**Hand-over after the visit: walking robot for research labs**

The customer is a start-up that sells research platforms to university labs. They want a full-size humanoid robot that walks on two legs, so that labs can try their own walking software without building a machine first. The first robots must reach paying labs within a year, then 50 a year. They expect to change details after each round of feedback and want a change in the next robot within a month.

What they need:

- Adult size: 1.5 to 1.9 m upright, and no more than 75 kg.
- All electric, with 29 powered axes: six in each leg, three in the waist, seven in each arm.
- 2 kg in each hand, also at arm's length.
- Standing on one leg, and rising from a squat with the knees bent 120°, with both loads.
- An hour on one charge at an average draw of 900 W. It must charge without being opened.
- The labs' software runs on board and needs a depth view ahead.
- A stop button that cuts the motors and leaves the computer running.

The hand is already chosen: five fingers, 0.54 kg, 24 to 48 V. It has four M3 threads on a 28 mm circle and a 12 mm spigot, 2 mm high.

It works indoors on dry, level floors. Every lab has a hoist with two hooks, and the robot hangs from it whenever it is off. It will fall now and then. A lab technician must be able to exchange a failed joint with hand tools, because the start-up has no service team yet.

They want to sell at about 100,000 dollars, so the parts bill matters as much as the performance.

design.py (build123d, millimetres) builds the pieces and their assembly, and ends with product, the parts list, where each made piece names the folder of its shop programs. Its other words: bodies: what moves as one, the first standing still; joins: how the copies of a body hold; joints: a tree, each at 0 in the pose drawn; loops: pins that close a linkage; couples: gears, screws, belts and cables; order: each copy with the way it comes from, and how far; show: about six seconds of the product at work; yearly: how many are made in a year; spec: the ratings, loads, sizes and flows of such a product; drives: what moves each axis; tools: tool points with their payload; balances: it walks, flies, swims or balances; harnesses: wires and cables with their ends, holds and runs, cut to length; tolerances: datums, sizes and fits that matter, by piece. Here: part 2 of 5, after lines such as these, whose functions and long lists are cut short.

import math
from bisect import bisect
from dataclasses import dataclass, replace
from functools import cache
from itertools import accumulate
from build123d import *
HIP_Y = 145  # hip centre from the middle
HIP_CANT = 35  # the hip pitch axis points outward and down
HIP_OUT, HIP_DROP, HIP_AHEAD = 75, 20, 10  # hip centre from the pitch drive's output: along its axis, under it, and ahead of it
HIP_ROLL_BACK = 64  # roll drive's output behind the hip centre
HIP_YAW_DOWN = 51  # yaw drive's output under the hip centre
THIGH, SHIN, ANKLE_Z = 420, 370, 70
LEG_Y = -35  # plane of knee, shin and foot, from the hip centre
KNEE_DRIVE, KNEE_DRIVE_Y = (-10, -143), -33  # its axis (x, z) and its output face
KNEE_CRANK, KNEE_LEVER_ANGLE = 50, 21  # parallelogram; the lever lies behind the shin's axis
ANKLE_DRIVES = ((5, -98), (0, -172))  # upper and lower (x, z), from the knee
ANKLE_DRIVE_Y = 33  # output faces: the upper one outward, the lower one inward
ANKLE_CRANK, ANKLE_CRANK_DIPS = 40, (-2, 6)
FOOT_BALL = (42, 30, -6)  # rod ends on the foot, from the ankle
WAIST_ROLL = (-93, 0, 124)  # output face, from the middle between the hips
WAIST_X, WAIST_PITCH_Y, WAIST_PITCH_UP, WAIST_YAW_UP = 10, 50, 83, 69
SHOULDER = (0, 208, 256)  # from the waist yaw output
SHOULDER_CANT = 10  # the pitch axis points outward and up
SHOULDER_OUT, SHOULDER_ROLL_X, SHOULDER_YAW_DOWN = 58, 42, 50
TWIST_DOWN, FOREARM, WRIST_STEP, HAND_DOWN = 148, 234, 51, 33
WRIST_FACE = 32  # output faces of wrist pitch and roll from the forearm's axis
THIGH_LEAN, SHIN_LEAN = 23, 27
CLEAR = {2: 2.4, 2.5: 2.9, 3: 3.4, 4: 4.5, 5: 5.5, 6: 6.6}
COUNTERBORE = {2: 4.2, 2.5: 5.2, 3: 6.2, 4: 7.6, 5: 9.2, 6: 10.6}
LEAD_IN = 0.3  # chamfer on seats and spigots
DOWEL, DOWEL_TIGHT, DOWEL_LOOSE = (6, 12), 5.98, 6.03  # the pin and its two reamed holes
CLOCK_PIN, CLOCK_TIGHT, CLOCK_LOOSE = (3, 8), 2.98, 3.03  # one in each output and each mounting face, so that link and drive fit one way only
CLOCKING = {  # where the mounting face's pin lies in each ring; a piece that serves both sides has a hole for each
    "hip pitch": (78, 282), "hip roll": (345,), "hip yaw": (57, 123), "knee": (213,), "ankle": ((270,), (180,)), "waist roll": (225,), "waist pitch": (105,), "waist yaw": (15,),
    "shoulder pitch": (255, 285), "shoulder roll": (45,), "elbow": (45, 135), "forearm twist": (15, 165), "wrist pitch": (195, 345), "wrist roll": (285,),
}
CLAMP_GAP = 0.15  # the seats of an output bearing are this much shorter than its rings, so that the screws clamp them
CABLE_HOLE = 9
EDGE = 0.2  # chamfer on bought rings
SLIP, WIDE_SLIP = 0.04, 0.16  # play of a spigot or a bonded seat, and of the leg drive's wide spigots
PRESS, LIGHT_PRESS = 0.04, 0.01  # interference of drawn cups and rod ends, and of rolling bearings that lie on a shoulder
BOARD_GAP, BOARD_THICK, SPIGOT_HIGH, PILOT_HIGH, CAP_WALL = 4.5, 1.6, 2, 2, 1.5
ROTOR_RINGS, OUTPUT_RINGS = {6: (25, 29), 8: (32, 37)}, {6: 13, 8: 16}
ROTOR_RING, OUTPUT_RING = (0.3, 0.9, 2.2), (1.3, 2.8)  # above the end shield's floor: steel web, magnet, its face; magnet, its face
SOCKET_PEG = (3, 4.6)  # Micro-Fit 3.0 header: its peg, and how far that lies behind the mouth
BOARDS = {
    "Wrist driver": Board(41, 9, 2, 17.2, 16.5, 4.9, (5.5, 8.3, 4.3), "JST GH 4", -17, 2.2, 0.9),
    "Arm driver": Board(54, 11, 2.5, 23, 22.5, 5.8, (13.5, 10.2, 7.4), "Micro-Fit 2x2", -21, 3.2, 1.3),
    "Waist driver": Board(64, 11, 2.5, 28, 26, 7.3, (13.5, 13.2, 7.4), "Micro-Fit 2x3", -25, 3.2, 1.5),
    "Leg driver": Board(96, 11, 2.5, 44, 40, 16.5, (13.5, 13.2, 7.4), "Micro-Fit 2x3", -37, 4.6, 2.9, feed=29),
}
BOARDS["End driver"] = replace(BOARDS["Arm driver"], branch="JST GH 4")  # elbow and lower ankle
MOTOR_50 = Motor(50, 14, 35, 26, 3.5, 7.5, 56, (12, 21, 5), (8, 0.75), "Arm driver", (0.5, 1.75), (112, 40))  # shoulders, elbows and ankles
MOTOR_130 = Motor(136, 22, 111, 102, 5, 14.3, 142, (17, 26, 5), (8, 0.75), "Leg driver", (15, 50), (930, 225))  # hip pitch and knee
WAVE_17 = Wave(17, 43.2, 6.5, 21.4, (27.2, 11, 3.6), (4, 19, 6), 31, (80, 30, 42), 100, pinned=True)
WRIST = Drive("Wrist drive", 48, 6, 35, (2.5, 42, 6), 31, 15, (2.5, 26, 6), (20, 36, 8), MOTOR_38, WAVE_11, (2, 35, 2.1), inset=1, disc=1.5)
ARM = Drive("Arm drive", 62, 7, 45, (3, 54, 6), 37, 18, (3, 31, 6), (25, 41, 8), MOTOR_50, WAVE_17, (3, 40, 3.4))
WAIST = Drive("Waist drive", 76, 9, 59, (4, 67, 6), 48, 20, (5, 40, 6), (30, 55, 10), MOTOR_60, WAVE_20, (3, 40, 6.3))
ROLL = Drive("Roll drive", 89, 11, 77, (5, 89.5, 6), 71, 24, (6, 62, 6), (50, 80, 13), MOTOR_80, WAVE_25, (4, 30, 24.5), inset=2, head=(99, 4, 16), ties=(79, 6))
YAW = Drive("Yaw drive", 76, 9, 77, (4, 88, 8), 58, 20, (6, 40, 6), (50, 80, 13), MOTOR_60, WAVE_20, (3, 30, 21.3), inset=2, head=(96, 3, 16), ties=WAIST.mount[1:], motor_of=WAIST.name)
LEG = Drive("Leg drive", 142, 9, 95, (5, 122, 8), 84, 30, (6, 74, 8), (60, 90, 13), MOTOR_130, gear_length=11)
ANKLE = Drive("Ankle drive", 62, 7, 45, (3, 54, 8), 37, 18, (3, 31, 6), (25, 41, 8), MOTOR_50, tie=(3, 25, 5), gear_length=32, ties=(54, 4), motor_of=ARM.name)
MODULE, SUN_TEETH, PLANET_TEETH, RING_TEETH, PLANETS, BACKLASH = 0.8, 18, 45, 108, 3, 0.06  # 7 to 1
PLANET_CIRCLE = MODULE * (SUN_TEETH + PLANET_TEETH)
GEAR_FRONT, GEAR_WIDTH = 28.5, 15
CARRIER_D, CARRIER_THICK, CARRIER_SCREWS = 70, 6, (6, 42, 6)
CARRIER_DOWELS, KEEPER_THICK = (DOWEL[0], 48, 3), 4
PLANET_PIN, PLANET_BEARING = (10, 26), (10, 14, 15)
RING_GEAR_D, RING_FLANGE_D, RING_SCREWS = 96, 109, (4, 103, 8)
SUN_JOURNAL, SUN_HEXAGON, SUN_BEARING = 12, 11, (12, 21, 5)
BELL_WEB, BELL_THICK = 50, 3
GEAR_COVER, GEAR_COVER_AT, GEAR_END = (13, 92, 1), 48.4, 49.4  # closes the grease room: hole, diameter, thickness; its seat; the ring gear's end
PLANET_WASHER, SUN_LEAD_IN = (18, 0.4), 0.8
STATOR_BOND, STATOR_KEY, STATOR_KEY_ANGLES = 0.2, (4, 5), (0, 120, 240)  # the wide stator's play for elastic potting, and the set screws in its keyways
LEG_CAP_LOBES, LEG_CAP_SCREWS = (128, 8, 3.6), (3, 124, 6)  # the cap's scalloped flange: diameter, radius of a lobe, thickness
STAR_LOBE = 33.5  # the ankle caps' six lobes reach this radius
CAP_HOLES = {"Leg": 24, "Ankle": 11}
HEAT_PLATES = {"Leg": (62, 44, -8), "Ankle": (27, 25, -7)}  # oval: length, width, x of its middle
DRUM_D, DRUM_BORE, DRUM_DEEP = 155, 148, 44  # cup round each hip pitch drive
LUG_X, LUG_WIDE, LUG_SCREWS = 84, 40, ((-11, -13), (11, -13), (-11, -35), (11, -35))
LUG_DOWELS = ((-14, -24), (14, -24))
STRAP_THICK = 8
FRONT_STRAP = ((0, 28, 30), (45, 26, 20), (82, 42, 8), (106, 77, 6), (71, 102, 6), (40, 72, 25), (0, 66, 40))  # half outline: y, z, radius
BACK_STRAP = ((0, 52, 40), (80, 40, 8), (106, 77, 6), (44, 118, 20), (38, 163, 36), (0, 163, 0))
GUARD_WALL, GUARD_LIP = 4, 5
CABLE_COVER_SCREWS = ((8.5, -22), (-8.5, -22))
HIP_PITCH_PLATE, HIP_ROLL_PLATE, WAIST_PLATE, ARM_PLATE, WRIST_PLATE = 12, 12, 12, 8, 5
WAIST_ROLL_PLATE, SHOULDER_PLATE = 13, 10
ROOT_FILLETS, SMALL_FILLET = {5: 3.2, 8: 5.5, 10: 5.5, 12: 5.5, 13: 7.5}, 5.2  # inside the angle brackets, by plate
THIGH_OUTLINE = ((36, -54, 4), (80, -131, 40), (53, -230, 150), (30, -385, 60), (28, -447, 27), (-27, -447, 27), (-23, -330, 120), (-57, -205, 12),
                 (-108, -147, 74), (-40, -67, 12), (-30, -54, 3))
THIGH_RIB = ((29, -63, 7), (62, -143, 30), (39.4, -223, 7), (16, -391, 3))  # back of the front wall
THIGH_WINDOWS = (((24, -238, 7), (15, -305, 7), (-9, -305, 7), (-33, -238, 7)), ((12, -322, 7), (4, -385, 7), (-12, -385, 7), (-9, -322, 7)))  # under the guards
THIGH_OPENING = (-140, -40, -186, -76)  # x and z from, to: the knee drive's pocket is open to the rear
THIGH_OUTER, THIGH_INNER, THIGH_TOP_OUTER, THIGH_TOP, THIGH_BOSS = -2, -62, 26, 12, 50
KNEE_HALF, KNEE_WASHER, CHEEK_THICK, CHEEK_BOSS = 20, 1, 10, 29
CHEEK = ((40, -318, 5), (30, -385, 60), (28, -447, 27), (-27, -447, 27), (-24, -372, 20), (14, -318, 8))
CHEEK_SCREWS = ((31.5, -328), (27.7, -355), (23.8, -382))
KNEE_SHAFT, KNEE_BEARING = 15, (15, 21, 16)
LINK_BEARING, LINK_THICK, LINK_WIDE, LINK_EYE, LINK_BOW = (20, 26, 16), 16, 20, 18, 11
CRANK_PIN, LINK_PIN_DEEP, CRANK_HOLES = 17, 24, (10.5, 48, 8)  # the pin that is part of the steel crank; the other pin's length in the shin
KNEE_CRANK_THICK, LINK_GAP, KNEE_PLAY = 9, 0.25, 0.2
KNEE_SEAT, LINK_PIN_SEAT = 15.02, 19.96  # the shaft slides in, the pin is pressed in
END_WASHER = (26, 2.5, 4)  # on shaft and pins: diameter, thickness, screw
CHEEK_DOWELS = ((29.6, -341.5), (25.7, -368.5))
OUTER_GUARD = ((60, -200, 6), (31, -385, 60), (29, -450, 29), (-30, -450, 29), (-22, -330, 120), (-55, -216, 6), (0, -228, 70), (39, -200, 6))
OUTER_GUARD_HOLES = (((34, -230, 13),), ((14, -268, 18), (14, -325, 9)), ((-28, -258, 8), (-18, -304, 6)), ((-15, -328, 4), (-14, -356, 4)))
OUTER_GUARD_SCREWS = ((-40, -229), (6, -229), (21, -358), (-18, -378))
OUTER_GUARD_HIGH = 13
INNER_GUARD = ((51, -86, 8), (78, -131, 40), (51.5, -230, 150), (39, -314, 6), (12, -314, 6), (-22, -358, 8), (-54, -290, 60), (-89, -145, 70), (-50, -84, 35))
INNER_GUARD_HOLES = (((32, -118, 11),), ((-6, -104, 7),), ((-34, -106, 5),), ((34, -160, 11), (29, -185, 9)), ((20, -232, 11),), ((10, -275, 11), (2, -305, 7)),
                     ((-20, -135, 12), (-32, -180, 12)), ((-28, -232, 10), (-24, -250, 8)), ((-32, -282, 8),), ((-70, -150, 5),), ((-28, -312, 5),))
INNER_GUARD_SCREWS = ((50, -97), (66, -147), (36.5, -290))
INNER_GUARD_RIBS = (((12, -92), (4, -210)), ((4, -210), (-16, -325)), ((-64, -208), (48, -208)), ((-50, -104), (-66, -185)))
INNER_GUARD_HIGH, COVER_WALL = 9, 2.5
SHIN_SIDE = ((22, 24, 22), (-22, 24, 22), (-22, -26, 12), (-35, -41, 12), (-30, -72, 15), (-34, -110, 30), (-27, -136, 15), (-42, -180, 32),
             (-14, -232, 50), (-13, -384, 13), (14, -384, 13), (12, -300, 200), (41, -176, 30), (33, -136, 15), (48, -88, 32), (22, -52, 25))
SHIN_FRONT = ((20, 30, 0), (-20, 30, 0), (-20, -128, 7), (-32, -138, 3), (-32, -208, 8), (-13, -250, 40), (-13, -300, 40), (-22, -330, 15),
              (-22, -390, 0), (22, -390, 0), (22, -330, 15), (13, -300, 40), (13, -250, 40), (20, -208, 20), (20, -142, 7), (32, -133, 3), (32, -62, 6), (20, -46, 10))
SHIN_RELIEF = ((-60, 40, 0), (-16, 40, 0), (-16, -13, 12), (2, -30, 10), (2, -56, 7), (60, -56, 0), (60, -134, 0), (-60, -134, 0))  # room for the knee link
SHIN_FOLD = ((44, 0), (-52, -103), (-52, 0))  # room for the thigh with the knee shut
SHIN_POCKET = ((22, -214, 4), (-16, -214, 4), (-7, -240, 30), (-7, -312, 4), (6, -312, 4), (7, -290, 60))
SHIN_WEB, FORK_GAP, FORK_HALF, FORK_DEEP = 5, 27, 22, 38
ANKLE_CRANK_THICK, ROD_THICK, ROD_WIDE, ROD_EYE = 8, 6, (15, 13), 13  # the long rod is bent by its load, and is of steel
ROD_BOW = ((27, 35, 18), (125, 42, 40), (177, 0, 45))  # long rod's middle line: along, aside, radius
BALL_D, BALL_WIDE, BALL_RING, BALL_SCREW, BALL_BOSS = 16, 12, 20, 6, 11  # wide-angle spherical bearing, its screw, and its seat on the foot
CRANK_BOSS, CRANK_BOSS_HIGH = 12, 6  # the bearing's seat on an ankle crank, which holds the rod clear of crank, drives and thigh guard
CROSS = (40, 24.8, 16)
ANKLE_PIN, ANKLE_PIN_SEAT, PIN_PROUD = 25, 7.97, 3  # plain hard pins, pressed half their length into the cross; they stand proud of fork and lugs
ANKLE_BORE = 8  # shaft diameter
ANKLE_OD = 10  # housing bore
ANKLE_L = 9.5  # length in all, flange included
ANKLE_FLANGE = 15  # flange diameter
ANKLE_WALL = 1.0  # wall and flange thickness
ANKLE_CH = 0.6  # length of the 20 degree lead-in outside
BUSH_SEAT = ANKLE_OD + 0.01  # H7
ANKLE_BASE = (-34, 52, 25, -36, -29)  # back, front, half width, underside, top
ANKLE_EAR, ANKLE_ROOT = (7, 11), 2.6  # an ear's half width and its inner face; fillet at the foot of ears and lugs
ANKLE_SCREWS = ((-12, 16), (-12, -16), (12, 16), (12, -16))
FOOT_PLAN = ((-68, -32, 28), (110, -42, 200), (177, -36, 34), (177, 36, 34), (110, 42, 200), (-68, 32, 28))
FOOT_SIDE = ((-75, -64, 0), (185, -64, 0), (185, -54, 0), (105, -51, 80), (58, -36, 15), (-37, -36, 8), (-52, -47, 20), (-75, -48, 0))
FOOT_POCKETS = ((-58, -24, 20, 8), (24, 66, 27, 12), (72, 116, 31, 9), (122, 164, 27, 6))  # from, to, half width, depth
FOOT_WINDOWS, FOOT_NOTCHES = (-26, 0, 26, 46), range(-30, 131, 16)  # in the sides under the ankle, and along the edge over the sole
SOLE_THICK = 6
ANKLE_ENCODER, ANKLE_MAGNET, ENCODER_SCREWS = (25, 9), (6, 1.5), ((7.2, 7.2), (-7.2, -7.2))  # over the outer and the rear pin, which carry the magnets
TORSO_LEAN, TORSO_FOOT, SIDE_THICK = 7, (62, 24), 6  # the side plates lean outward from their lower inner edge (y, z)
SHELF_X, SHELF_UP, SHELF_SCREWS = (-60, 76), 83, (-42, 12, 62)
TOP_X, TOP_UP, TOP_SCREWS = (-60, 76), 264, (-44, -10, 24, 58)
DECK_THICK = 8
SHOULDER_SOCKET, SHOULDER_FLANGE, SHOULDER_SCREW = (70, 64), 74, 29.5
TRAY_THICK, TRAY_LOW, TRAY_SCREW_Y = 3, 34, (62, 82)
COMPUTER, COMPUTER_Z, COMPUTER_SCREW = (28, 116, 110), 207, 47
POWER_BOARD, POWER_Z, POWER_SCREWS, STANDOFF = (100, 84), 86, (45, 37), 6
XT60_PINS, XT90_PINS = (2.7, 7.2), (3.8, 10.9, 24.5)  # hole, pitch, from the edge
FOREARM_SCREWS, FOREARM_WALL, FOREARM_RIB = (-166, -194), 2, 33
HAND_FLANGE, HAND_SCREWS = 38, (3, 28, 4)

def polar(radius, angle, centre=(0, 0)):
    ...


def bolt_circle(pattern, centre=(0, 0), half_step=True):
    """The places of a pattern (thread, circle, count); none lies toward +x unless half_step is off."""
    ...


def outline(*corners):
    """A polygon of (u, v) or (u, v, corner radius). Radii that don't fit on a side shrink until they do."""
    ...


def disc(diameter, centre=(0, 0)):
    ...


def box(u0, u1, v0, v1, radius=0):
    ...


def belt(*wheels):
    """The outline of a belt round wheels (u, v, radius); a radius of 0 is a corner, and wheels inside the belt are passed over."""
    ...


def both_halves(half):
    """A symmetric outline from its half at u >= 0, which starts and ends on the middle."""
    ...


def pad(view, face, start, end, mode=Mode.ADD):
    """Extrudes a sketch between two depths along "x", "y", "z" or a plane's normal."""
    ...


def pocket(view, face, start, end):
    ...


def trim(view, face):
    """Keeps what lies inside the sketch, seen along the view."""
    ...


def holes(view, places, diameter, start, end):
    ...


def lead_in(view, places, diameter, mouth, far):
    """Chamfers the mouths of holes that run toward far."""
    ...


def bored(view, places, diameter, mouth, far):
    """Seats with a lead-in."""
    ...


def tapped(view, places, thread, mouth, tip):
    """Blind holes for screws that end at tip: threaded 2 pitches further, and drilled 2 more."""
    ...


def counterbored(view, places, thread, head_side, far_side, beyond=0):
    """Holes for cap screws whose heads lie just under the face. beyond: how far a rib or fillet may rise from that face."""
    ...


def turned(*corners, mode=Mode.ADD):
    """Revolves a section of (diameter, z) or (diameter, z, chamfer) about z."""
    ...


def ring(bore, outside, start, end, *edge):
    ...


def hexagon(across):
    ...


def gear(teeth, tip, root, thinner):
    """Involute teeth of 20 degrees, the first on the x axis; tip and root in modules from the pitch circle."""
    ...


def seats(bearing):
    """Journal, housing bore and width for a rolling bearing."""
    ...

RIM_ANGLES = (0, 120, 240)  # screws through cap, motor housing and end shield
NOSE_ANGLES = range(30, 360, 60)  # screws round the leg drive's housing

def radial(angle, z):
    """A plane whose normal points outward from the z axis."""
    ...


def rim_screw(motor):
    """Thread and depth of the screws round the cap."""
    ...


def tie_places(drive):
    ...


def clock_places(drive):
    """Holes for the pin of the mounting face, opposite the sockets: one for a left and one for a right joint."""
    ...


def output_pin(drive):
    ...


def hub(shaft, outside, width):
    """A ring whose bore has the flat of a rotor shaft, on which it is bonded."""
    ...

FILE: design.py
def rotor_magnet(motor):
    """Magnet ring on a steel hub, which seats against the rear bearing; z = 0 is the end shield's floor."""
    (inner, outer), (web, magnet, face) = ROTOR_RINGS[motor.tube[0]], ROTOR_RING
    bore, foot = motor.bearing[0] + SLIP, motor.rear + motor.bearing[2] - motor.floor
    with BuildPart() as part:
        turned((bore, foot, EDGE), (bore + 1.5, foot), (bore + 1.5, web), (outer, web), (outer, face), (inner, face), (inner, magnet), (bore, magnet))
    return part.part


def output_magnet(motor):
    return ring(motor.tube[0] + SLIP, OUTPUT_RINGS[motor.tube[0]], *OUTPUT_RING)


def driver(name):
    board = BOARDS[name]
    with BuildPart() as part:
        pad("z", disc(board.d), 0, BOARD_THICK)
        holes("z", [(0, 0)], board.hole, 0, BOARD_THICK)
        holes("z", [(0, board.screw_y), (0, -board.screw_y)], board.screw + 0.2, 0, BOARD_THICK)
        holes("z", *board.phase_holes, 0, BOARD_THICK)
        if "Micro-Fit" in board.plug:
            holes("z", [(board.mouth - SOCKET_PEG[1], side * board.socket_y) for side in ((1,) if board.branch else (1, -1))], SOCKET_PEG[0], 0, BOARD_THICK)
        if board.feed:
            holes("z", [(board.feed, side * XT60_PINS[1] / 2) for side in (1, -1)], XT60_PINS[0], 0, BOARD_THICK)
    return part.part


def cap_top(motor):
    return BOARD_THICK + BOARDS[motor.board].socket[2] + 0.6


def cap_neck(motor):
    """The diameter that the cap slips over."""
    return BOARDS[motor.board].d + 2 if motor is MOTOR_130 else motor.body


def oval(size, more=0):
    length, width, x = HEAT_PLATES[size]
    return belt((x - (length - width) / 2, 0, width / 2 + more), (x + (length - width) / 2, 0, width / 2 + more))


def cap(motor, plate=None):
    """Covers the driver board, whose seat is z = 0. The sockets lie in its notch."""
    board, top, inside = BOARDS[motor.board], cap_top(motor), cap_neck(motor) + 0.2
    outside, (screw, at) = inside + 2 * CAP_WALL, rim_screw(motor)
    skirt = -BOARD_GAP if plate == "Leg" else -7.5
    with BuildPart() as part:
        turned((0, top), (outside, top, 2.2), (outside, skirt), (0, skirt))
        if plate == "Ankle":
            pad("z", outline(*((*polar(*((STAR_LOBE + 2.5, 30 * k) if k % 2 else (outside / 2 - 4, 30 * k))), 3.5) for k in range(12))), 1, top - 2.5)
        if plate == "Leg":
            flange, lobe, thick = LEG_CAP_LOBES
            pad("z", disc(flange), skirt, skirt + thick)
            pad("z", [disc(2 * lobe, p) for p in bolt_circle(LEG_CAP_SCREWS)], skirt, skirt + thick)
            holes("z", bolt_circle(LEG_CAP_SCREWS), CLEAR[LEG_CAP_SCREWS[0]], skirt, skirt + thick)
        turned((0, top - CAP_WALL), (inside, top - CAP_WALL, 1.3), (inside, skirt), (0, skirt), mode=Mode.SUBTRACT)
        half = board.socket_y + board.socket[1] / 2 + 1
        pocket("z", box(board.feed - 4.5 if board.feed else board.mouth - board.socket[0] - 0.5, LEG.od, -half, half, 1), BOARD_THICK - 0.6, top)
        holes("z", [(0, 0)], CAP_HOLES.get(plate, board.hole + 2), 0, top)
        if plate:
            pocket("z", oval(plate, -1.5), top - CAP_WALL, top)
            pocket("z", oval(plate, 0.2), top - 0.6, top)
        if plate == "Leg":  # two of its screws also hold the board
            posts = [(0, board.screw_y), (0, -board.screw_y)]
            pad("z", [disc(7, p) for p in posts], BOARD_THICK, top - 1)
            holes("z", posts, CLEAR[board.screw], 0, top)
            holes("z", posts, 5, top - 4, top)
        else:
            for angle in RIM_ANGLES:
                holes(radial(angle, at - motor.seat), [(0, 0)], CLEAR[screw], inside / 2 - 1, outside)
    return part.part


def heat_plate(size):
    with BuildPart() as part:
        pad("z", oval(size), 0, 1)
        holes("z", [(0, 0)], CAP_HOLES[size], 0, 1)
    return part.part


def make_ankle_gear_case():
    with BuildPart() as part:
        drive, pilot = ANKLE, round(WAVE_17.pitch_d) + 4 - SLIP
        front = drive.face - SPIGOT_HIGH
        turned((drive.flange + 0.1, front), (drive.spigot - SLIP, front, LEAD_IN), (drive.spigot - SLIP, drive.face), (drive.od, drive.face, LEAD_IN), (drive.od, drive.joint),
               (pilot, drive.joint), (pilot, drive.joint + 1), (17, drive.joint + 1), (17, drive.joint - 1), (41.1, drive.joint - 1), (41.1, drive.face), (drive.flange + 0.1, drive.face))
        tapped("z", bolt_circle(drive.mount), drive.mount[0], drive.face, drive.face + 6)
        holes("z", tie_places(drive), CLEAR[drive.tie[0]], drive.face, drive.joint)
        holes("z", tie_places(drive), COUNTERBORE[drive.tie[0]], drive.face, drive.face + drive.tie[2])
        holes("z", clock_places(drive), CLOCK_TIGHT, drive.face, drive.face + CLOCK_PIN[1] / 2)
    return part.part


def make_ankle_gear_carrier():
    with BuildPart() as part:
        drive, tube, back = ANKLE, MOTOR_50.tube[0] + SLIP, ANKLE.joint - 1.1
        turned((tube, -PILOT_HIGH), (drive.pilot - SLIP, -PILOT_HIGH, LEAD_IN), (drive.pilot - SLIP, 0), (drive.flange, 0), (drive.flange, drive.face + 0.1),
               (41, drive.face + 0.1), (41, back), (16.2, back), (16.2, back - 6), (tube, back - 6))
        tapped("z", bolt_circle(drive.output), drive.output[0], 0, 6)
        holes("z", [output_pin(drive)], CLOCK_TIGHT, 0, CLOCK_PIN[1] / 2)
    return part.part


def make_ankle_gear_sun():
    return hub(MOTOR_50.bearing[0], 16, WAVE_17.width)


def make_leg_drive_nose():
    _, seat, width = seats(LEG.bearing)
    front, back = LEG.face - SPIGOT_HIGH, LEG.face + width - 1.5 - CLAMP_GAP
    with BuildPart() as part:
        turned((LEG.flange + 0.6, front), (LEG.spigot - WIDE_SLIP, front, LEAD_IN), (LEG.spigot - WIDE_SLIP, LEG.face), (LEG.od, LEG.face, LEAD_IN), (LEG.od, LEG.joint),
               (MOTOR_130.od + 1 - WIDE_SLIP, LEG.joint), (MOTOR_130.od + 1 - WIDE_SLIP, back, 0.5), (seat, back, LEAD_IN), (seat, LEG.face), (LEG.flange + 0.6, LEG.face))
        holes("z", bolt_circle(LEG.mount), LEG.mount[0], LEG.face, back)
        counterbored("z", bolt_circle(RING_SCREWS, half_step=False), RING_SCREWS[0], LEG.face, back)
        holes("z", clock_places(LEG), CLOCK_TIGHT, LEG.face, back)
        for angle in NOSE_ANGLES:
            tapped(radial(angle, LEG.joint + 5), [(0, 0)], 3, LEG.od / 2, LEG.od / 2 - 8)
    return part.part


def make_leg_drive_housing():
    motor, board = MOTOR_130, BOARDS["Leg driver"]
    _, seat, width = seats(motor.bearing)
    front, recess = motor.stack_back + 1, 2 * board.screw_y - 7
    with BuildPart() as part:
        turned((motor.od + 1, 0, LEAD_IN), (LEG.od, 0, LEAD_IN), (LEG.od, motor.floor, 1.5), (cap_neck(motor), motor.floor), (cap_neck(motor), motor.seat, LEAD_IN),
               (recess, motor.seat), (recess, motor.floor), (seat - 2, motor.floor), (seat - 2, front + width), (seat, front + width), (seat, front, LEAD_IN),
               (seat + 6, front), (seat + 6, motor.web - 0.5), (motor.od - 2, motor.web - 0.5), (motor.od - 2, motor.stack_back), (motor.od, motor.stack_back),
               (motor.od, motor.stack_front - 2), (motor.od + 1, motor.stack_front - 3))
        pocket("z", box(-motor.gap_d / 2 - 6, board.phase_x + 5, -8, 8, 4), motor.stack_back + 1, motor.seat)
        holes("z", [(0, board.screw_y), (0, -board.screw_y)], board.screw, front, motor.seat)
        for angle in NOSE_ANGLES:
            holes(radial(angle, 5), [(0, 0)], 3.2, motor.od / 2 - 1, LEG.od)
        for angle in STATOR_KEY_ANGLES:
            holes(radial(angle, motor.stack_front + motor.stack / 2), [(0, 0)], STATOR_KEY[0], motor.od / 2 - 1, LEG.od)
        holes("z", bolt_circle(LEG_CAP_SCREWS), LEG_CAP_SCREWS[0], motor.web - 1, motor.floor)
    return part.part


def make_ring_gear():
    _, seat, width = LEG.bearing
    clamp, end, recess = LEG.face + width, GEAR_END, GEAR_COVER[1] + 0.3
    with BuildPart() as part:
        bore = MODULE * (RING_TEETH - 1.8)
        turned((seat, clamp - 1.5, LEAD_IN), (RING_FLANGE_D, clamp - 1.5, LEAD_IN), (RING_FLANGE_D, clamp + 5, LEAD_IN), (RING_GEAR_D, clamp + 5),
               (RING_GEAR_D, end, LEAD_IN), (recess, end, LEAD_IN), (recess, GEAR_COVER_AT), (bore - 0.1, GEAR_COVER_AT), (bore - 0.1, clamp), (seat, clamp))
        pocket("z", gear(RING_TEETH, 1.25, 0.9, -BACKLASH), clamp - 1, end)
        holes("z", bolt_circle(RING_SCREWS, half_step=False), RING_SCREWS[0], 0, clamp + 5)
    return part.part


def make_gear_cover():
    hole, outside, thick = GEAR_COVER
    return ring(hole, outside, 0, thick)


def make_sun_seal():
    """V-ring, stretched onto the sun; its lip runs on the gear cover."""
    bore, high = SUN_JOURNAL - 0.6, GEAR_COVER_AT - GEAR_FRONT - GEAR_WIDTH - 0.5
    with BuildPart() as part:
        turned((bore, 0), (16, 0), (16, 2.4), (14.5, 2.6), (18, high - 0.4), (18, high), (16.8, high), (bore, 2.8))
    return part.part


def make_planet_washer():
    return ring(PLANET_PIN[0] + 0.1, PLANET_WASHER[0], 0, PLANET_WASHER[1])


def make_planet():
    with BuildPart() as part:
        pad("z", gear(PLANET_TEETH, 1, 1.25, BACKLASH), 0, GEAR_WIDTH)
        bored("z", [(0, 0)], PLANET_BEARING[1], GEAR_WIDTH, 0)
    return part.part


def make_sun():
    """Hollow pinion: a journal in the output, and a hexagon in the rotor bell."""
    front, end = LEG.face + LEG.bearing[2] - SUN_BEARING[2], BELL_WEB + 8
    with BuildPart() as part:
        turned((0, front), (SUN_JOURNAL + LIGHT_PRESS, front, LEAD_IN), (SUN_JOURNAL + LIGHT_PRESS, end, SUN_LEAD_IN), (0, end))
        pocket("z", disc(20) - hexagon(SUN_HEXAGON - SLIP), BELL_WEB - 2, end)
        pad("z", gear(SUN_TEETH, 1, 1.25, BACKLASH), GEAR_FRONT - 0.5, GEAR_FRONT + GEAR_WIDTH + 0.5)
        holes("z", [(0, 0)], MOTOR_130.tube[0] + 0.5, front, end)
    return part.part


def make_rotor_bell():
    """Carries the magnets round the ring gear."""
    motor = MOTOR_130
    front, back, journal = LEG.joint + motor.stack_front, LEG.joint + motor.stack_back, seats(motor.bearing)[0]
    end = LEG.joint + motor.floor + ROTOR_RING[1]
    with BuildPart() as part:
        turned((0, BELL_WEB), (motor.bore - 4, BELL_WEB), (motor.bore - 4, front - 1.5), (motor.bore + 3, front - 1.5), (motor.bore + 3, front), (motor.bore - SLIP, front),
               (motor.bore - SLIP, BELL_WEB + BELL_THICK, 0.5), (journal + 2.5, BELL_WEB + BELL_THICK), (journal + 2.5, back + 1), (journal, back + 1),
               (journal, end, LEAD_IN), (0, end))
        pocket("z", hexagon(SUN_HEXAGON), front, back + 10)
        holes("z", bolt_circle((0, 62, 6)), 22, front, back)
    return part.part


def planet_places():
    return bolt_circle((0, PLANET_CIRCLE, PLANETS), half_step=False)


def make_planet_carrier():
    with BuildPart() as part:
        turned((19, 0), (CARRIER_D, 0, LEAD_IN), (CARRIER_D, CARRIER_THICK, LEAD_IN), (19, CARRIER_THICK))
        bored("z", planet_places(), PLANET_PIN[0] - 0.02, CARRIER_THICK, 0)
        holes("z", bolt_circle(CARRIER_DOWELS), DOWEL_LOOSE, 0, CARRIER_THICK)
        with Locations(*((*p, CARRIER_THICK) for p in bolt_circle(CARRIER_SCREWS))):
            CounterSinkHole(CLEAR[CARRIER_SCREWS[0]] / 2, 1.12 * CARRIER_SCREWS[0], counter_sink_angle=90)
    return part.part


def make_carrier_ring():
    """Pressed on with a flat ram, which stops on the ends of the three pins."""
    with BuildPart() as part:
        turned((34, 0), (CARRIER_D - 4, 0), (CARRIER_D - 4, KEEPER_THICK), (34, KEEPER_THICK))
        bored("z", planet_places(), PLANET_PIN[0] - 0.02, 0, KEEPER_THICK)
    return part.part


# ================================================================ brackets between drives
def output_seat(view, drive, face, outer, centre=(0, 0), beyond=0, pins=(0,)):
    """Pilot bore, screw holes and pin hole in a plate that lies on a drive's output."""
    bored(view, [centre], drive.pilot, face, outer)
    counterbored(view, bolt_circle(drive.output, centre), drive.output[0], outer, face, beyond)
    holes(view, [polar(drive.output[1] / 2, angle, centre) for angle in pins], CLOCK_LOOSE, face, outer)


def drive_seat(view, drive, output_face, way, pins, centre=(0, 0), beyond=0):
    """Spigot bore, screw holes and pin holes in a ring that carries a drive, whose output points toward way (1 or -1)."""
    face, front = output_face - way * drive.face, output_face - way
    holes(view, [centre], drive.flange + 2, face, front + way * beyond)
    bored(view, [centre], drive.spigot, face, face + way * (SPIGOT_HIGH + 0.2))
    counterbored(view, bolt_circle(drive.mount, centre), drive.mount[0], front, face, beyond)
    for angle in pins:
        holes(view, [polar(drive.mount[1] / 2, angle, centre)], CLOCK_LOOSE, face, front + way * beyond)


def leaf(wheel, root, start, inner, radius):
    """One leg of an angle: a round end (u, v, radius), necked to the width root where it runs from start past the other leg's inner face."""
    neck = inner + math.copysign(1.7 * radius, wheel[0] - inner)
    face = (belt(wheel, *((neck, v, 0) for v in root)) + box(*sorted((start, neck)), *root)).face()
    return face.fillet_2d(radius + 0.7, [c for c in face.vertices() if any(math.dist((c.X, c.Y), (neck, v)) < 0.01 for v in root)])


def angle_piece(flange, thick, wheel, back, front, root, rib=None, blend=None):
    """A round flange on z = 0, and a round plate (y, z, radius) between x = back and front. root: from and to in y, where they meet.
    rib: how much thicker the plate is toward +x, and the sketch (z, y) of where."""
    (y, z, radius), r = wheel, blend or ROOT_FILLETS[thick]
    (u, far, a), (v, under, b) = (back, front, -1) if back > 0 else (front, back, 1), (thick, 0, 1) if z > 0 else (0, thick, -1)
    neck = min(r, ROOT_FILLETS[thick])
    pad("z", leaf((0, 0, flange), root, far, u, neck), 0, thick)
    upright, plate = Plane((0, 0, 0), x_dir=(0, 0, 1), z_dir=(-1, 0, 0)), leaf((z, y, radius), root, under, v, neck)
    pad(upright, plate, -back, -front)
    if rib:
        pad(upright, (plate & rib[1]).face(), -front, -front - rib[0])
    pad("y", outline((u - a, v - b), (u + a * r, v - b), (u + a * r, v), (u, v, r), (u, v + b * r), (u - a, v + b * r)), *root)


def angle_bracket(first, thick, second, pins, reach, centre, root, *channels, rib=None, blend=None):
    """A flange on the first drive's output (z = 0), and a ring for the second drive, whose output lies at x = reach and points to +x.
    centre: that drive's axis (y, z). channels: the ways that the cable may leave, in degrees."""
    with BuildPart() as part:
        angle_piece(first.flange / 2 + 1.5, thick, (*centre, second.ring), reach - second.face, reach - 1, root, rib, blend)
        output_seat("z", first, 0, thick, beyond=ROOT_FILLETS[thick])
        drive_seat("x", second, reach, 1, pins, centre, rib[0] if rib else 0)
        for channel in channels:
            wide = first.motor.tube[0] / 2 - (0.5 if first is ARM else 0)
            pocket("z", Rot(0, 0, channel) * box(0, first.od / 2, -wide, wide), thick * 0.35, thick)
    return part.part


def make_hip_pitch_bracket_left():
    with BuildPart() as part:
        add(angle_bracket(LEG, HIP_PITCH_PLATE, ROLL, CLOCKING["hip roll"], HIP_AHEAD - HIP_ROLL_BACK, (HIP_DROP, HIP_OUT), (-26, 48), -90))
        holes("z", CABLE_COVER_SCREWS, 3, 0, HIP_PITCH_PLATE)
        pocket("z", (disc(2 * DRUM_D) - disc(DRUM_D - 8)).face(), 0, GUARD_LIP)  # clears the guard's lip
    return part.part


def make_hip_roll_bracket():
    return angle_bracket(ROLL, HIP_ROLL_PLATE, YAW, CLOCKING["hip yaw"], HIP_YAW_DOWN, (0, HIP_ROLL_BACK), (-32, 32), 120, 240,
                         rib=(3, box(-5, 120, -60, 60)), blend=SMALL_FILLET)


def make_waist_roll_bracket():
    return angle_bracket(WAIST, WAIST_ROLL_PLATE, WAIST, CLOCKING["waist pitch"], WAIST_PITCH_Y, (-WAIST_PITCH_UP, WAIST_ROLL[0] - WAIST_X), (-64, -26),
                         rib=(6, box(-100, 20, -88, 0) - disc(2 * WAIST.ring - 1, (WAIST_ROLL[0] - WAIST_X, -WAIST_PITCH_UP))))


def make_shoulder_pitch_bracket_left():
    return angle_bracket(ARM, ARM_PLATE, ARM, CLOCKING["shoulder roll"], SHOULDER_ROLL_X, (0, SHOULDER_OUT), (-24, 6), 180,
                         rib=(3, outline((-10, 10), (20, 10), (36, -13, 5), (36, -40), (-10, -40))))


def make_forearm_frame():
    with BuildPart() as part:
        add(angle_bracket(WRIST, WRIST_PLATE, WRIST, CLOCKING["wrist pitch"], WRIST_FACE, (0, FOREARM - TWIST_DOWN), (-15, 15)))
        pad("x", box(-6, 6, 0, FOREARM - TWIST_DOWN - WRIST.ring - 8), WRIST_FACE - 1, FOREARM_RIB)
        holes("x", [(0, -z - TWIST_DOWN) for z in FOREARM_SCREWS], 3, 0, FOREARM_RIB)
    return part.part


def make_wrist_bracket_left():
    return angle_bracket(WRIST, WRIST_PLATE, WRIST, CLOCKING["wrist roll"], WRIST_FACE, (WRIST_STEP, -WRIST_FACE), (12, 27), 180, blend=SMALL_FILLET)


def flange_bracket(drive, thick, down, deep, neck, radius):
    """A plate on a drive's output (z = 0) that turns back under the drive into a flange at x = down, round an axis at z = -deep."""
    with BuildPart() as part:
        angle_piece(drive.flange / 2 + 1.5, thick, (0, -deep, radius), down - thick, down, (-neck, neck))
        output_seat("z", drive, 0, thick)
    return part.part


def make_waist_pitch_bracket():
    with BuildPart() as part:
        add(flange_bracket(WAIST, WAIST_PLATE, WAIST_YAW_UP, WAIST_PITCH_Y, 24, WAIST.flange / 2 + 2))
        output_seat("x", WAIST, WAIST_YAW_UP, WAIST_YAW_UP - WAIST_PLATE, (0, -WAIST_PITCH_Y))
        holes("z", [(WAIST_YAW_UP - 26, 0)], CABLE_HOLE + 1.5, 0, WAIST_PLATE)
    return part.part


def make_shoulder_roll_bracket():
    with BuildPart() as part:
        add(flange_bracket(ARM, SHOULDER_PLATE, SHOULDER_YAW_DOWN, SHOULDER_ROLL_X, 12, ARM.flange / 2 + 1.2))
        output_seat("x", ARM, SHOULDER_YAW_DOWN, SHOULDER_YAW_DOWN - SHOULDER_PLATE, (0, -SHOULDER_ROLL_X), pins=(0, 180))
        holes("z", [(SHOULDER_YAW_DOWN - 15, 0)], CABLE_HOLE - 1.5, -6, SHOULDER_PLATE)
    return part.part


def make_hand_mount():
    with BuildPart() as part:
        add(flange_bracket(WRIST, WRIST_PLATE, HAND_DOWN, WRIST_FACE, 8, HAND_FLANGE / 2 - 0.5))
        holes("x", [(0, -WRIST_FACE)], 12, HAND_DOWN - WRIST_PLATE, HAND_DOWN)
        counterbored("x", bolt_circle(HAND_SCREWS, (0, -WRIST_FACE)), HAND_SCREWS[0], HAND_DOWN - WRIST_PLATE, HAND_DOWN)
    return part.part


# ================================================================ pelvis
HIP_AXIS = Vector(0, *polar(1, -HIP_CANT))
HIP_OUTPUT = Plane(Vector(0, HIP_Y, 0) - HIP_AXIS * HIP_OUT + Vector(0, *polar(HIP_DROP, 90 - HIP_CANT)), x_dir=(1, 0, 0), z_dir=HIP_AXIS)
STRAP_SCREWS, STRAP_DOWELS = ([(side * p.Y, p.Z) for side in (1, -1) for p in (HIP_OUTPUT.from_local_coords((0, *s)) for s in lug)] for lug in (LUG_SCREWS, LUG_DOWELS))
GUARD_ANGLES, GUARD_SCREW_Z = (-135, -45, 45, 135), -5


def make_hip_drum():
    """Cup round a hip pitch drive, in that drive's coordinates, with a lug for each strap."""
    with BuildPart() as part:
        pad("z", disc(DRUM_D), -DRUM_DEEP, -1)
        for side in (1, -1):
            pad("z", outline(*((side * x, y, r) for x, y, r in ((60, -46, 0), (LUG_X, -LUG_WIDE / 2, 3), (LUG_X, LUG_WIDE / 2, 3), (60, 46, 0)))), -DRUM_DEEP, -1)
        holes("z", [(0, 0)], DRUM_BORE, -DRUM_DEEP, -LEG.face)
        drive_seat("z", LEG, 0, 1, CLOCKING["hip pitch"])
        for side in (1, -1):
            holes("x", LUG_SCREWS, 5, side * 70, side * LUG_X)
            holes("x", LUG_DOWELS, DOWEL_TIGHT, side * 70, side * LUG_X)
        for angle in GUARD_ANGLES:
            tapped(radial(angle, GUARD_SCREW_Z), [(0, 0)], 3, DRUM_D / 2 + 1, DRUM_D / 2 - 6)
    return part.part


def make_hip_guard():
    inside = DRUM_D + 0.4
    with BuildPart() as part:
        revolve(Plane.XZ * outline((inside / 2, -DRUM_DEEP - 8), (inside / 2 + GUARD_WALL, -DRUM_DEEP - 8, 3), (inside / 2 + GUARD_WALL, GUARD_LIP - 1, 4.5),
                                   (inside / 2 - 3, GUARD_LIP - 1, 2), (inside / 2 - 3, -1), (inside / 2, -1)), Axis.Z)
        pocket("x", box(-44, 44, -70, -1), -100, 100)
        pocket("x", box(40, 100, -70, -DRUM_DEEP + 2), -100, 100)
        for angle in GUARD_ANGLES:
            holes(radial(angle, GUARD_SCREW_Z), [(0, 0)], CLEAR[3], inside / 2 - 1, inside)
            holes(radial(angle, GUARD_SCREW_Z), [(0, 0)], 6.5, inside / 2 + 2, inside)
        for angle in (-112, -90, -68):
            pocket(radial(angle, -28), box(-9, 9, -5, 5, 4), inside / 2 - 2, inside)
    return part.part


def make_hip_cable_cover_left():
    """Closes the cable channel of the hip pitch bracket and turns the cable to the back."""
    with BuildPart() as part:
        pad("z", outline((-17, -43, 2), (17, -43, 2), (27, -64, 5), (0, -72, 40), (-27, -64, 5)), 1, HIP_PITCH_PLATE + 2)
        pad("z", box(-13, 13, -46, -17, 3), HIP_PITCH_PLATE, HIP_PITCH_PLATE + 2)
        holes("z", bolt_circle(LEG.output), COUNTERBORE[LEG.output[0]] + 0.6, HIP_PITCH_PLATE, HIP_PITCH_PLATE + 2)
        holes("z", CABLE_COVER_SCREWS, CLEAR[3], HIP_PITCH_PLATE, HIP_PITCH_PLATE + 2)
        pocket("z", disc(LEG.flange + 3.4), 0, HIP_PITCH_PLATE)
        pocket("z", outline((4, -40), (4, -62, 16), (-30, -62), (-30, -54), (-4, -54, 8), (-4, -40)), 1, HIP_PITCH_PLATE)
    return part.part


def make_pelvis_front():
    with BuildPart() as part:
        pad("z", both_halves(FRONT_STRAP), 0, STRAP_THICK)
        counterbored("z", STRAP_SCREWS, 5, STRAP_THICK, 0)
        holes("z", STRAP_DOWELS, DOWEL_LOOSE, 0, STRAP_THICK)
        pocket("z", [belt((side * 14, 47, 8), (side * 40, 49, 10)) for side in (1, -1)], 0, STRAP_THICK)
    return part.part


def make_pelvis_back():
    with BuildPart() as part:
        pad("z", both_halves(BACK_STRAP), 0, STRAP_THICK)
        counterbored("z", STRAP_SCREWS, 5, STRAP_THICK, 0)
        holes("z", STRAP_DOWELS, DOWEL_LOOSE, 0, STRAP_THICK)
        drive_seat("z", WAIST, STRAP_THICK + 1, 1, CLOCKING["waist roll"], (0, WAIST_ROLL[2]))
        pocket("z", [belt((side * 20, 68, 7), (side * 42, 72, 9)) for side in (1, -1)], 0, STRAP_THICK)
    return part.part


# ================================================================ leg
KNEE = (0, -THIGH)
KNEE_LEVER = polar(KNEE_CRANK, -90 - KNEE_LEVER_ANGLE)
LINK_LENGTH = math.dist(KNEE_DRIVE, KNEE)

LEVER_Y = KNEE_DRIVE_Y - KNEE_CRANK_THICK - LEG_Y  # face of the shin that carries the link's pin
CHEEK_FACE = LEG_Y + KNEE_HALF + KNEE_WASHER + KNEE_PLAY


@cache
def make_thigh_left():
    web, top, under = KNEE_DRIVE_Y + 1, THIGH_OUTLINE[0][1], -HIP_YAW_DOWN - THIGH_TOP
    with BuildPart() as part:
        pad("y", outline(*THIGH_OUTLINE), THIGH_INNER, THIGH_TOP_OUTER)
        pocket("y", outline((-140, -40), (-34, -40), (-34, under), *THIGH_RIB, (60, -391), (60, -460), (-140, -460)), THIGH_INNER, web)
        pocket("y", outline((-140, -200), (-30, -222, 60), *THIGH_RIB[2:], (60, -391), (60, -460), (-140, -460)), web, CHEEK_FACE)
        trim("x", outline((THIGH_TOP_OUTER, -40), (THIGH_TOP_OUTER, under - 4, 4), (THIGH_OUTER, -140, 30), (THIGH_OUTER, -460), (THIGH_INNER, -460),
                          (THIGH_INNER, -85, 10), (web, top), (web, -40)))
        pocket("y", outline((-140, -40), (-34, -40), (-34, under), *THIGH_RIB[:3], (-140, -220)), THIGH_OUTER, THIGH_TOP_OUTER)
        pocket("y", belt((*KNEE_DRIVE, LEG.od / 2 + 2.5), (25, under - 7, 7), (-27, under - 7, 7)), KNEE_DRIVE_Y + LEG.face, THIGH_TOP_OUTER)
        pocket("y", box(*THIGH_OPENING), KNEE_DRIVE_Y + LEG.face, THIGH_TOP_OUTER)
        drive_seat("y", LEG, KNEE_DRIVE_Y, -1, CLOCKING["knee"], KNEE_DRIVE)
        pocket("y", [outline(*window) for window in THIGH_WINDOWS], THIGH_INNER, THIGH_OUTER)
        bored("y", [KNEE], KNEE_SEAT, THIGH_OUTER, THIGH_INNER)
        holes("y", CHEEK_DOWELS, DOWEL_TIGHT, THIGH_INNER, THIGH_INNER + DOWEL[1] / 2 + 1)
        holes("y", CHEEK_DOWELS, DOWEL[0] - 0.2, THIGH_INNER, THIGH_INNER + DOWEL[1] / 2 + 4)
        pad("z", disc(THIGH_BOSS), -HIP_YAW_DOWN, top - 1)
        bored("z", [(0, 0)], YAW.pilot, -HIP_YAW_DOWN, -HIP_YAW_DOWN - PILOT_HIGH - 1)
        holes("z", bolt_circle(YAW.output, half_step=False), CLEAR[YAW.output[0]], -HIP_YAW_DOWN, under - 1)
        holes("z", [output_pin(YAW)[::-1]], CLOCK_LOOSE, -HIP_YAW_DOWN, under - 1)
        tapped("y", CHEEK_SCREWS, 5, THIGH_INNER, THIGH_INNER + 11.2)
        tapped("y", INNER_GUARD_SCREWS, 3, THIGH_INNER, THIGH_INNER + 5.5)
        tapped("y", OUTER_GUARD_SCREWS, 3, THIGH_OUTER, THIGH_OUTER - 5.5)
    return part.part


def make_knee_cheek_left():
    outer, boss = THIGH_INNER - CHEEK_THICK, LEG_Y - KNEE_HALF - KNEE_WASHER
    with BuildPart() as part:
        pad("y", outline(*CHEEK), outer, THIGH_INNER)
        pad("y", disc(CHEEK_BOSS, KNEE), THIGH_INNER, boss)
        counterbored("y", CHEEK_SCREWS, 5, outer, THIGH_INNER)
        bored("y", [KNEE], KNEE_SEAT, boss, outer)
        holes("y", CHEEK_DOWELS, DOWEL_LOOSE, outer, THIGH_INNER)
        holes("y", [KNEE], 36, outer, outer + 3)
        pocket("y", outline((17, -338, 4), (11, -392, 4), (-16, -392, 4), (-15, -376, 8)), outer, outer + 4)
    return part.part


def make_knee_crank():
    """One piece of steel with its pin, which wears a hard race."""
    top = KNEE_CRANK_THICK + LINK_RACE
    with BuildPart() as part:
        pad("z", belt((0, 0, LEG.flange / 2 + 2), (KNEE_CRANK, 0, LINK_EYE - 3)), 0, KNEE_CRANK_THICK)
        pad("z", disc(CRANK_PIN - SLIP, (KNEE_CRANK, 0)), KNEE_CRANK_THICK, top)
        output_seat("z", LEG, 0, KNEE_CRANK_THICK)
        holes("z", bolt_circle(CRANK_HOLES, half_step=False)[1:], CRANK_HOLES[0], 0, KNEE_CRANK_THICK)
        tapped("z", [(KNEE_CRANK, 0)], END_WASHER[2], top, top - 10 + END_WASHER[1])
    return part.part


def make_crank_race():
    return ring(CRANK_PIN, LINK_BEARING[0], 0, LINK_RACE, LEAD_IN)


def bar(line, half, eye):
    """Outline of a link: a bar along a bent middle line (u, v, radius), blended into an eye at each end."""
    spots = [Vector(*p[:2]) for p in line]
    ways = [(b - a).normalized() for a, b in zip(spots, spots[1:])]
    corners = []
    for side, order in ((1, range(len(spots))), (-1, reversed(range(len(spots))))):
        for k in order:
            a, b = ways[max(k - 1, 0)], ways[min(k, len(ways) - 1)]
            across = Vector(-(a + b).Y, (a + b).X) / (1 + a.dot(b)) * side
            if 0 < k < len(ways):
                corners.append((*tuple(spots[k] + across * half)[:2], line[k][2] - side * math.copysign(half, a.cross(b).Z)))
                continue
            inward = a if k == 0 else -a
            end = [(spots[k] + (across - inward) * eye, eye), (spots[k] + (across + inward * 0.3) * eye, eye), (spots[k] + across * half + inward * eye * 1.3, 8)]
            corners += [(p.X, p.Y, r) for p, r in (end if (k == 0) == (side > 0) else end[::-1])]
    return outline(*corners)


def make_knee_link():
    with BuildPart() as part:
        pad("z", bar(((0, 0), (LINK_LENGTH - 40, -LINK_BOW, 60), (LINK_LENGTH, 0)), LINK_WIDE / 2, LINK_EYE), 0, LINK_THICK)
        bored("z", [(0, 0), (LINK_LENGTH, 0)], LINK_BEARING[1], LINK_THICK, 0)
        lead_in("z", [(0, 0), (LINK_LENGTH, 0)], LINK_BEARING[1], 0, LINK_THICK)
    return part.part


KNEE_GRIP = THIGH_OUTER - THIGH_INNER + CHEEK_THICK - 3
LINK_RACE = LINK_THICK + 2 * LINK_GAP
LINK_PIN = LINK_PIN_DEEP + LINK_RACE


def race_pin(diameter, length, *ends):
    """A length of hardened, ground shafting on which needles or a bush run, tapped at the given ends for a washer's screw."""
    with BuildPart() as part:
        turned((0, 0), (diameter, 0, LEAD_IN), (diameter, length, LEAD_IN), (0, length))
        for end in ends:
            tapped("z", [(0, 0)], END_WASHER[2], end, abs(end - 10 + END_WASHER[1]))
    return part.part


def make_link_pin():
    return race_pin(LINK_BEARING[0], LINK_PIN, LINK_PIN)


def make_knee_shaft():
    return race_pin(KNEE_SHAFT, KNEE_GRIP, 0, KNEE_GRIP)


def make_end_washer():
    outside, thick, screw = END_WASHER
    with BuildPart() as part:
        pad("z", disc(outside), 0, thick)
        with Locations((0, 0, thick)):
            CounterSinkHole(CLEAR[screw] / 2, 1.12 * screw, counter_sink_angle=90)
    return part.part


def make_ankle_pin():
    return race_pin(ANKLE_BORE, ANKLE_PIN)


def make_ankle_bush():
    lead = ANKLE_CH * math.tan(math.radians(20))
    with BuildPart() as bush:
        with Locations((0, 0, ANKLE_WALL - ANKLE_L)):
            Cylinder(ANKLE_OD / 2, ANKLE_L, align=(Align.CENTER, Align.CENTER, Align.MIN))
        chamfer(bush.edges().filter_by(GeomType.CIRCLE).sort_by(Axis.Z)[0], ANKLE_CH, lead, reference=bush.faces().filter_by(GeomType.CYLINDER)[0])
        Cylinder(ANKLE_FLANGE / 2, ANKLE_WALL, align=(Align.CENTER, Align.CENTER, Align.MIN))
        Cylinder((ANKLE_BORE + SLIP) / 2, 3 * ANKLE_L, mode=Mode.SUBTRACT)  # as fitted
        fillet(bush.edges().filter_by(GeomType.CIRCLE).group_by(Axis.Z)[-1].sort_by(SortBy.RADIUS)[0], 0.9 * ANKLE_WALL)  # the bend
        with Locations((0, -ANKLE_FLANGE / 2, 0)):
            Box(0.1 + 0.008 * ANKLE_OD, ANKLE_FLANGE, 3 * ANKLE_L, mode=Mode.SUBTRACT)  # the joint
    return bush.part


def thigh_guard(shape, windows, screws, face, high, open_side=None):
    """A shallow tray with rounded edges that stands on the thigh's face; high is its height along y, with its sign."""
    way = math.copysign(1, high)
    with BuildPart() as part:
        pad("y", outline(*shape), face, face + high)
        fillet(part.faces().sort_by(Axis.Y)[-1 if high > 0 else 0].edges(), 5)
        pocket("y", Face(outline(*shape).outer_wire().offset_2d(-COVER_WALL - 0.5)), face, face + high - way * COVER_WALL)
        pocket("y", open_side, face, face + high - way * (COVER_WALL + 1))
        pad("y", [disc(10, p) for p in screws], face, face + high - way * 2)
        pocket("y", [belt(*window) for window in windows], face + way, face + high)
        holes("y", screws, CLEAR[3], face, face + high)
        holes("y", screws, 6.5, face + way * COVER_WALL, face + high)
    return part.part


def make_outer_thigh_guard_left():
    top = THIGH_OUTER + OUTER_GUARD_HIGH
    with BuildPart() as part:
        add(thigh_guard(OUTER_GUARD, OUTER_GUARD_HOLES, OUTER_GUARD_SCREWS, THIGH_OUTER, OUTER_GUARD_HIGH, box(39, 53, -210, -190)))
        pad("y", belt((*KNEE, 23), (6, -384, 15)), top, top + 3)  # knee pad
        fillet(part.faces().sort_by(Axis.Y)[-1].edges(), 2.5)
    return part.part


def make_inner_thigh_guard_left():
    with BuildPart() as part:
        add(thigh_guard(INNER_GUARD, INNER_GUARD_HOLES, INNER_GUARD_SCREWS, THIGH_INNER, -INNER_GUARD_HIGH, box(-70, 0, -365, -300)))
        pad("y", [belt((*a, 1), (*b, 1)) for a, b in INNER_GUARD_RIBS], THIGH_INNER - 3, THIGH_INNER - INNER_GUARD_HIGH + 1)
    return part.part


@cache
def make_shin_left():
    (upper, lower), ankle = ANKLE_DRIVES, (0, -SHIN)
    with BuildPart() as part:
        pad("y", outline(*SHIN_SIDE), -ANKLE_DRIVE_Y, ANKLE_DRIVE_Y)
        trim("x", outline(*SHIN_FRONT))
        pocket("y", outline(*SHIN_RELIEF), -ANKLE_DRIVE_Y, LEVER_Y)
        pocket("y", outline(*SHIN_FOLD), KNEE_HALF, ANKLE_DRIVE_Y)
        pocket("x", box(-FORK_GAP / 2, FORK_GAP / 2, -SHIN - 30, -SHIN + FORK_DEEP, 6.5), -40, 40)
        for way, centre, pins in zip((1, -1), (upper, lower), CLOCKING["ankle"]):
            holes("y", [centre], ANKLE.od + 1, way * (ANKLE_DRIVE_Y - ANKLE.face), -way * ANKLE_DRIVE_Y)
            drive_seat("y", ANKLE, way * ANKLE_DRIVE_Y, way, pins, centre)
            pocket("y", outline(*SHIN_POCKET), way * SHIN_WEB / 2, way * ANKLE_DRIVE_Y)
        bored("y", [(0, 0)], KNEE_BEARING[1], -KNEE_HALF, KNEE_HALF)
        lead_in("y", [(0, 0)], KNEE_BEARING[1], KNEE_HALF, 0)
        holes("y", [ankle], BUSH_SEAT, -FORK_HALF, FORK_HALF)
        bored("y", [KNEE_LEVER], LINK_PIN_SEAT, LEVER_Y, LEVER_Y + LINK_PIN_DEEP)
        holes("y", [KNEE_LEVER], 6.6, LEVER_Y, ANKLE_DRIVE_Y)  # to drive the pin out
        holes("y", [(x, z - SHIN) for x, z in ENCODER_SCREWS], 2, FORK_GAP / 2, FORK_HALF)
    return part.part


def make_ankle_crank():
    seat = ANKLE_CRANK_THICK + CRANK_BOSS_HIGH
    with BuildPart() as part:
        pad("z", belt((0, 0, ANKLE.flange / 2 + 1.5), (ANKLE_CRANK, 0, CRANK_BOSS / 2)), 0, ANKLE_CRANK_THICK)
        pad("z", disc(CRANK_BOSS, (ANKLE_CRANK, 0)), ANKLE_CRANK_THICK, seat)
        output_seat("z", ANKLE, 0, ANKLE_CRANK_THICK)
        holes("z", [(ANKLE_CRANK, 0)], BALL_SCREW, 0, seat)
    return part.part


def rod_ends(which):
    """Ball centres of the outer (0) or inner (1) rod, in the left shin's coordinates."""
    way, (x, z) = 1 - 2 * which, polar(ANKLE_CRANK, 180 + ANKLE_CRANK_DIPS[which], ANKLE_DRIVES[which])
    foot = Pos(0, 0, -SHIN) * Rot(0, -SHIN_LEAN, 0) * Pos(FOOT_BALL[0], way * FOOT_BALL[1], FOOT_BALL[2])
    return Vector(x, way * (ANKLE_DRIVE_Y + ANKLE_CRANK_THICK + CRANK_BOSS_HIGH + BALL_WIDE / 2), z), foot.position


def ankle_rod(which, bow=()):
    top, bottom = rod_ends(which)
    length = (top - bottom).length
    with BuildPart() as part:
        pad("z", bar(((0, 0), *bow, (length, 0)), ROD_WIDE[which] / 2, ROD_EYE), -ROD_THICK / 2, ROD_THICK / 2)
        bored("z", [(0, 0), (length, 0)], BALL_RING - PRESS, ROD_THICK / 2, -ROD_THICK)
        lead_in("z", [(0, 0), (length, 0)], BALL_RING - PRESS, -ROD_THICK / 2, 0)
    return part.part


def make_long_ankle_rod():
    return ankle_rod(0, ROD_BOW)


def make_short_ankle_rod():
    return ankle_rod(1)


def make_rod_ball():
    with BuildPart() as part:
        Sphere(BALL_D / 2)
        Cylinder(BALL_D, BALL_WIDE, mode=Mode.INTERSECT)
        Hole((BALL_SCREW + SLIP) / 2)
    return part.part


def make_rod_ball_ring():
    with BuildPart() as part:
        Cylinder(BALL_RING / 2, ROD_THICK - 1)
        Sphere(BALL_D / 2 + 0.03, mode=Mode.SUBTRACT)
    return part.part


def make_ankle_cross():
    long, wide, high = CROSS
    with BuildPart() as part:
        arm = high / 2
        pad("z", outline(*((a * x, b * y, r) for a, b, order in ((1, 1, 1), (-1, 1, -1), (-1, -1, 1), (1, -1, -1))
                           for x, y, r in ((long / 2, arm, 1), (arm, arm, 3.2), (arm, wide / 2, 1))[::order])), -arm, arm)
        for view, end in (("x", long / 2), ("y", wide / 2)):
            bored(view, [(0, 0)], ANKLE_PIN_SEAT, end, -end)
            lead_in(view, [(0, 0)], ANKLE_PIN_SEAT, -end, end)
    return part.part


LUG_INNER = CROSS[0] / 2 + 0.1 + ANKLE_WALL
LUG_OUTER = LUG_INNER + ANKLE_L - ANKLE_WALL


def rooted(u0, u1, high, radius=0):
    """Outline of a wall from u0 to u1 that stands on the ankle bracket's base, with a fillet on each side."""
    low, top = ANKLE_BASE[3:]
    left, right = u0 - ANKLE_ROOT, u1 + ANKLE_ROOT
    return outline((left, low), (right, low), (right, top), (u1, top, ANKLE_ROOT), (u1, high, radius), (u0, high, radius), (u0, top, ANKLE_ROOT), (left, top))


def make_ankle_bracket():
    """Stands on the foot: two lugs for the cross, the rear one with the roll encoder, and two ears for the rods."""
    back, front, half, low, top = ANKLE_BASE
    x, y, z = FOOT_BALL
    (ear, inner), seat, base = ANKLE_EAR, y - BALL_WIDE / 2, box(back, front, -half, half, 8)
    with BuildPart() as part:
        pad("y", rooted(x - ear, x + ear, z + ear, ear), -half, half)
        pocket("x", (box(-half, half, low, z + ear) - [rooted(*sorted((side * inner, side * (seat - 3))), z + ear) for side in (1, -1)]).faces(), back, front)
        trim("z", base)
        pad("z", base, low, top)
        for side, lug, corner in ((1, 9, 5), (-1, ANKLE_ENCODER[0] / 2, ANKLE_ENCODER[0] / 2)):
            pad("x", outline((-lug, top - 1), (lug, top - 1), (lug, lug, corner), (-lug, lug, corner)), side * LUG_INNER, side * LUG_OUTER)
            pad("y", rooted(*sorted((side * LUG_INNER, side * LUG_OUTER)), 0), -lug, lug)
            pad("y", disc(BALL_BOSS, (x, z)), side * inner, side * seat)
        holes("x", [(0, 0)], BUSH_SEAT, back, 32)
        holes("x", [(side * u, v) for u, v in ENCODER_SCREWS for side in (1, -1)], 2, -LUG_OUTER, -LUG_INNER)
        holes("y", [(x, z)], BALL_SCREW, -half, half)
        counterbored("z", ANKLE_SCREWS, 4, top, low)
    return part.part


def make_foot():
    low, top = SOLE_THICK - ANKLE_Z, ANKLE_BASE[3]
    with BuildPart() as part:
        pad("z", outline(*FOOT_PLAN), low, top)
        trim("y", outline(*FOOT_SIDE))
        for start, end, half, depth in FOOT_POCKETS:
            pocket("z", box(start, end, -half, half, 12), low, low + depth)
        for side in (1, -1):
            pocket("y", [belt((x - 3, -45, 3.5), (x + 3, -45, 3.5)) for x in FOOT_WINDOWS], side * 24, side * 50)
            for x in FOOT_NOTCHES:
                pocket("y", belt((x - 2, low + 5.5, 3.2), (x + 2, low + 5.5, 3.2)), side * (31 if x < 40 else 35), side * 50)
        tapped("z", ANKLE_SCREWS, 4, top, top - 9.2)
    return part.part


def make_ankle_encoder():
    outside, high = ANKLE_ENCODER
    with BuildPart() as part:
        turned((0, 5.7), (16, 5.7), (16, 0), (outside, 0), (outside, high), (0, high))
        counterbored("z", [(x, -z) for x, z in ENCODER_SCREWS], 2, high, 0)
    return part.part


def make_sole():
    with BuildPart() as part:
        pad("z", outline(*FOOT_PLAN), 0, SOLE_THICK)
    return part.part


# ================================================================ torso
SIDE = Plane((0, *TORSO_FOOT), x_dir=(1, 0, 0), z_dir=(0, *polar(-1, -TORSO_LEAN)))  # left plate's inner face; its normal points inward
SHOULDER_AXIS = Vector(0, *polar(1, SHOULDER_CANT))
SHOULDER_OUTPUT = Plane(Vector(SHOULDER) - SHOULDER_AXIS * SHOULDER_OUT, x_dir=(1, 0, 0), z_dir=SHOULDER_AXIS)
SHOULDER_ON_SIDE = SIDE.offset(-SIDE_THICK).intersect(Axis(SHOULDER, SHOULDER_AXIS))
SHOULDER_UP = SIDE.to_local_coords(SHOULDER_ON_SIDE).Y
SHOULDER_SCREWS = [(a * SHOULDER_SCREW, b * SHOULDER_SCREW) for a in (1, -1) for b in (1, -1)]
SHELF_Z, TOP_Z = (round(SIDE.from_local_coords((0, up, 0)).Z) for up in (SHELF_UP, TOP_UP))  # middles of the two decks
DECK_TOP, TRAY_X = TOP_Z + DECK_THICK / 2, SHELF_X[0] - TRAY_THICK
TRAY_SCREWS = [(side * y, z) for side in (1, -1) for y, z in zip(TRAY_SCREW_Y, (SHELF_Z, TOP_Z))]
COMPUTER_SCREWS = [(a * COMPUTER_SCREW, COMPUTER_Z + b * COMPUTER_SCREW) for a in (1, -1) for b in (1, -1)]
POWER_HOLES = [(a * POWER_SCREWS[0], b * POWER_SCREWS[1]) for a in (1, -1) for b in (1, -1)]
BACK_SCREWS = [(side * y, z) for side in (1, -1) for y, z in ((58, 140), (40, 272))]
CHEST_SCREWS = [(side * 53, z) for side in (1, -1) for z in (SHELF_Z, TOP_Z)]
SENSOR_SCREWS = [(44, 46), (44, 76)]
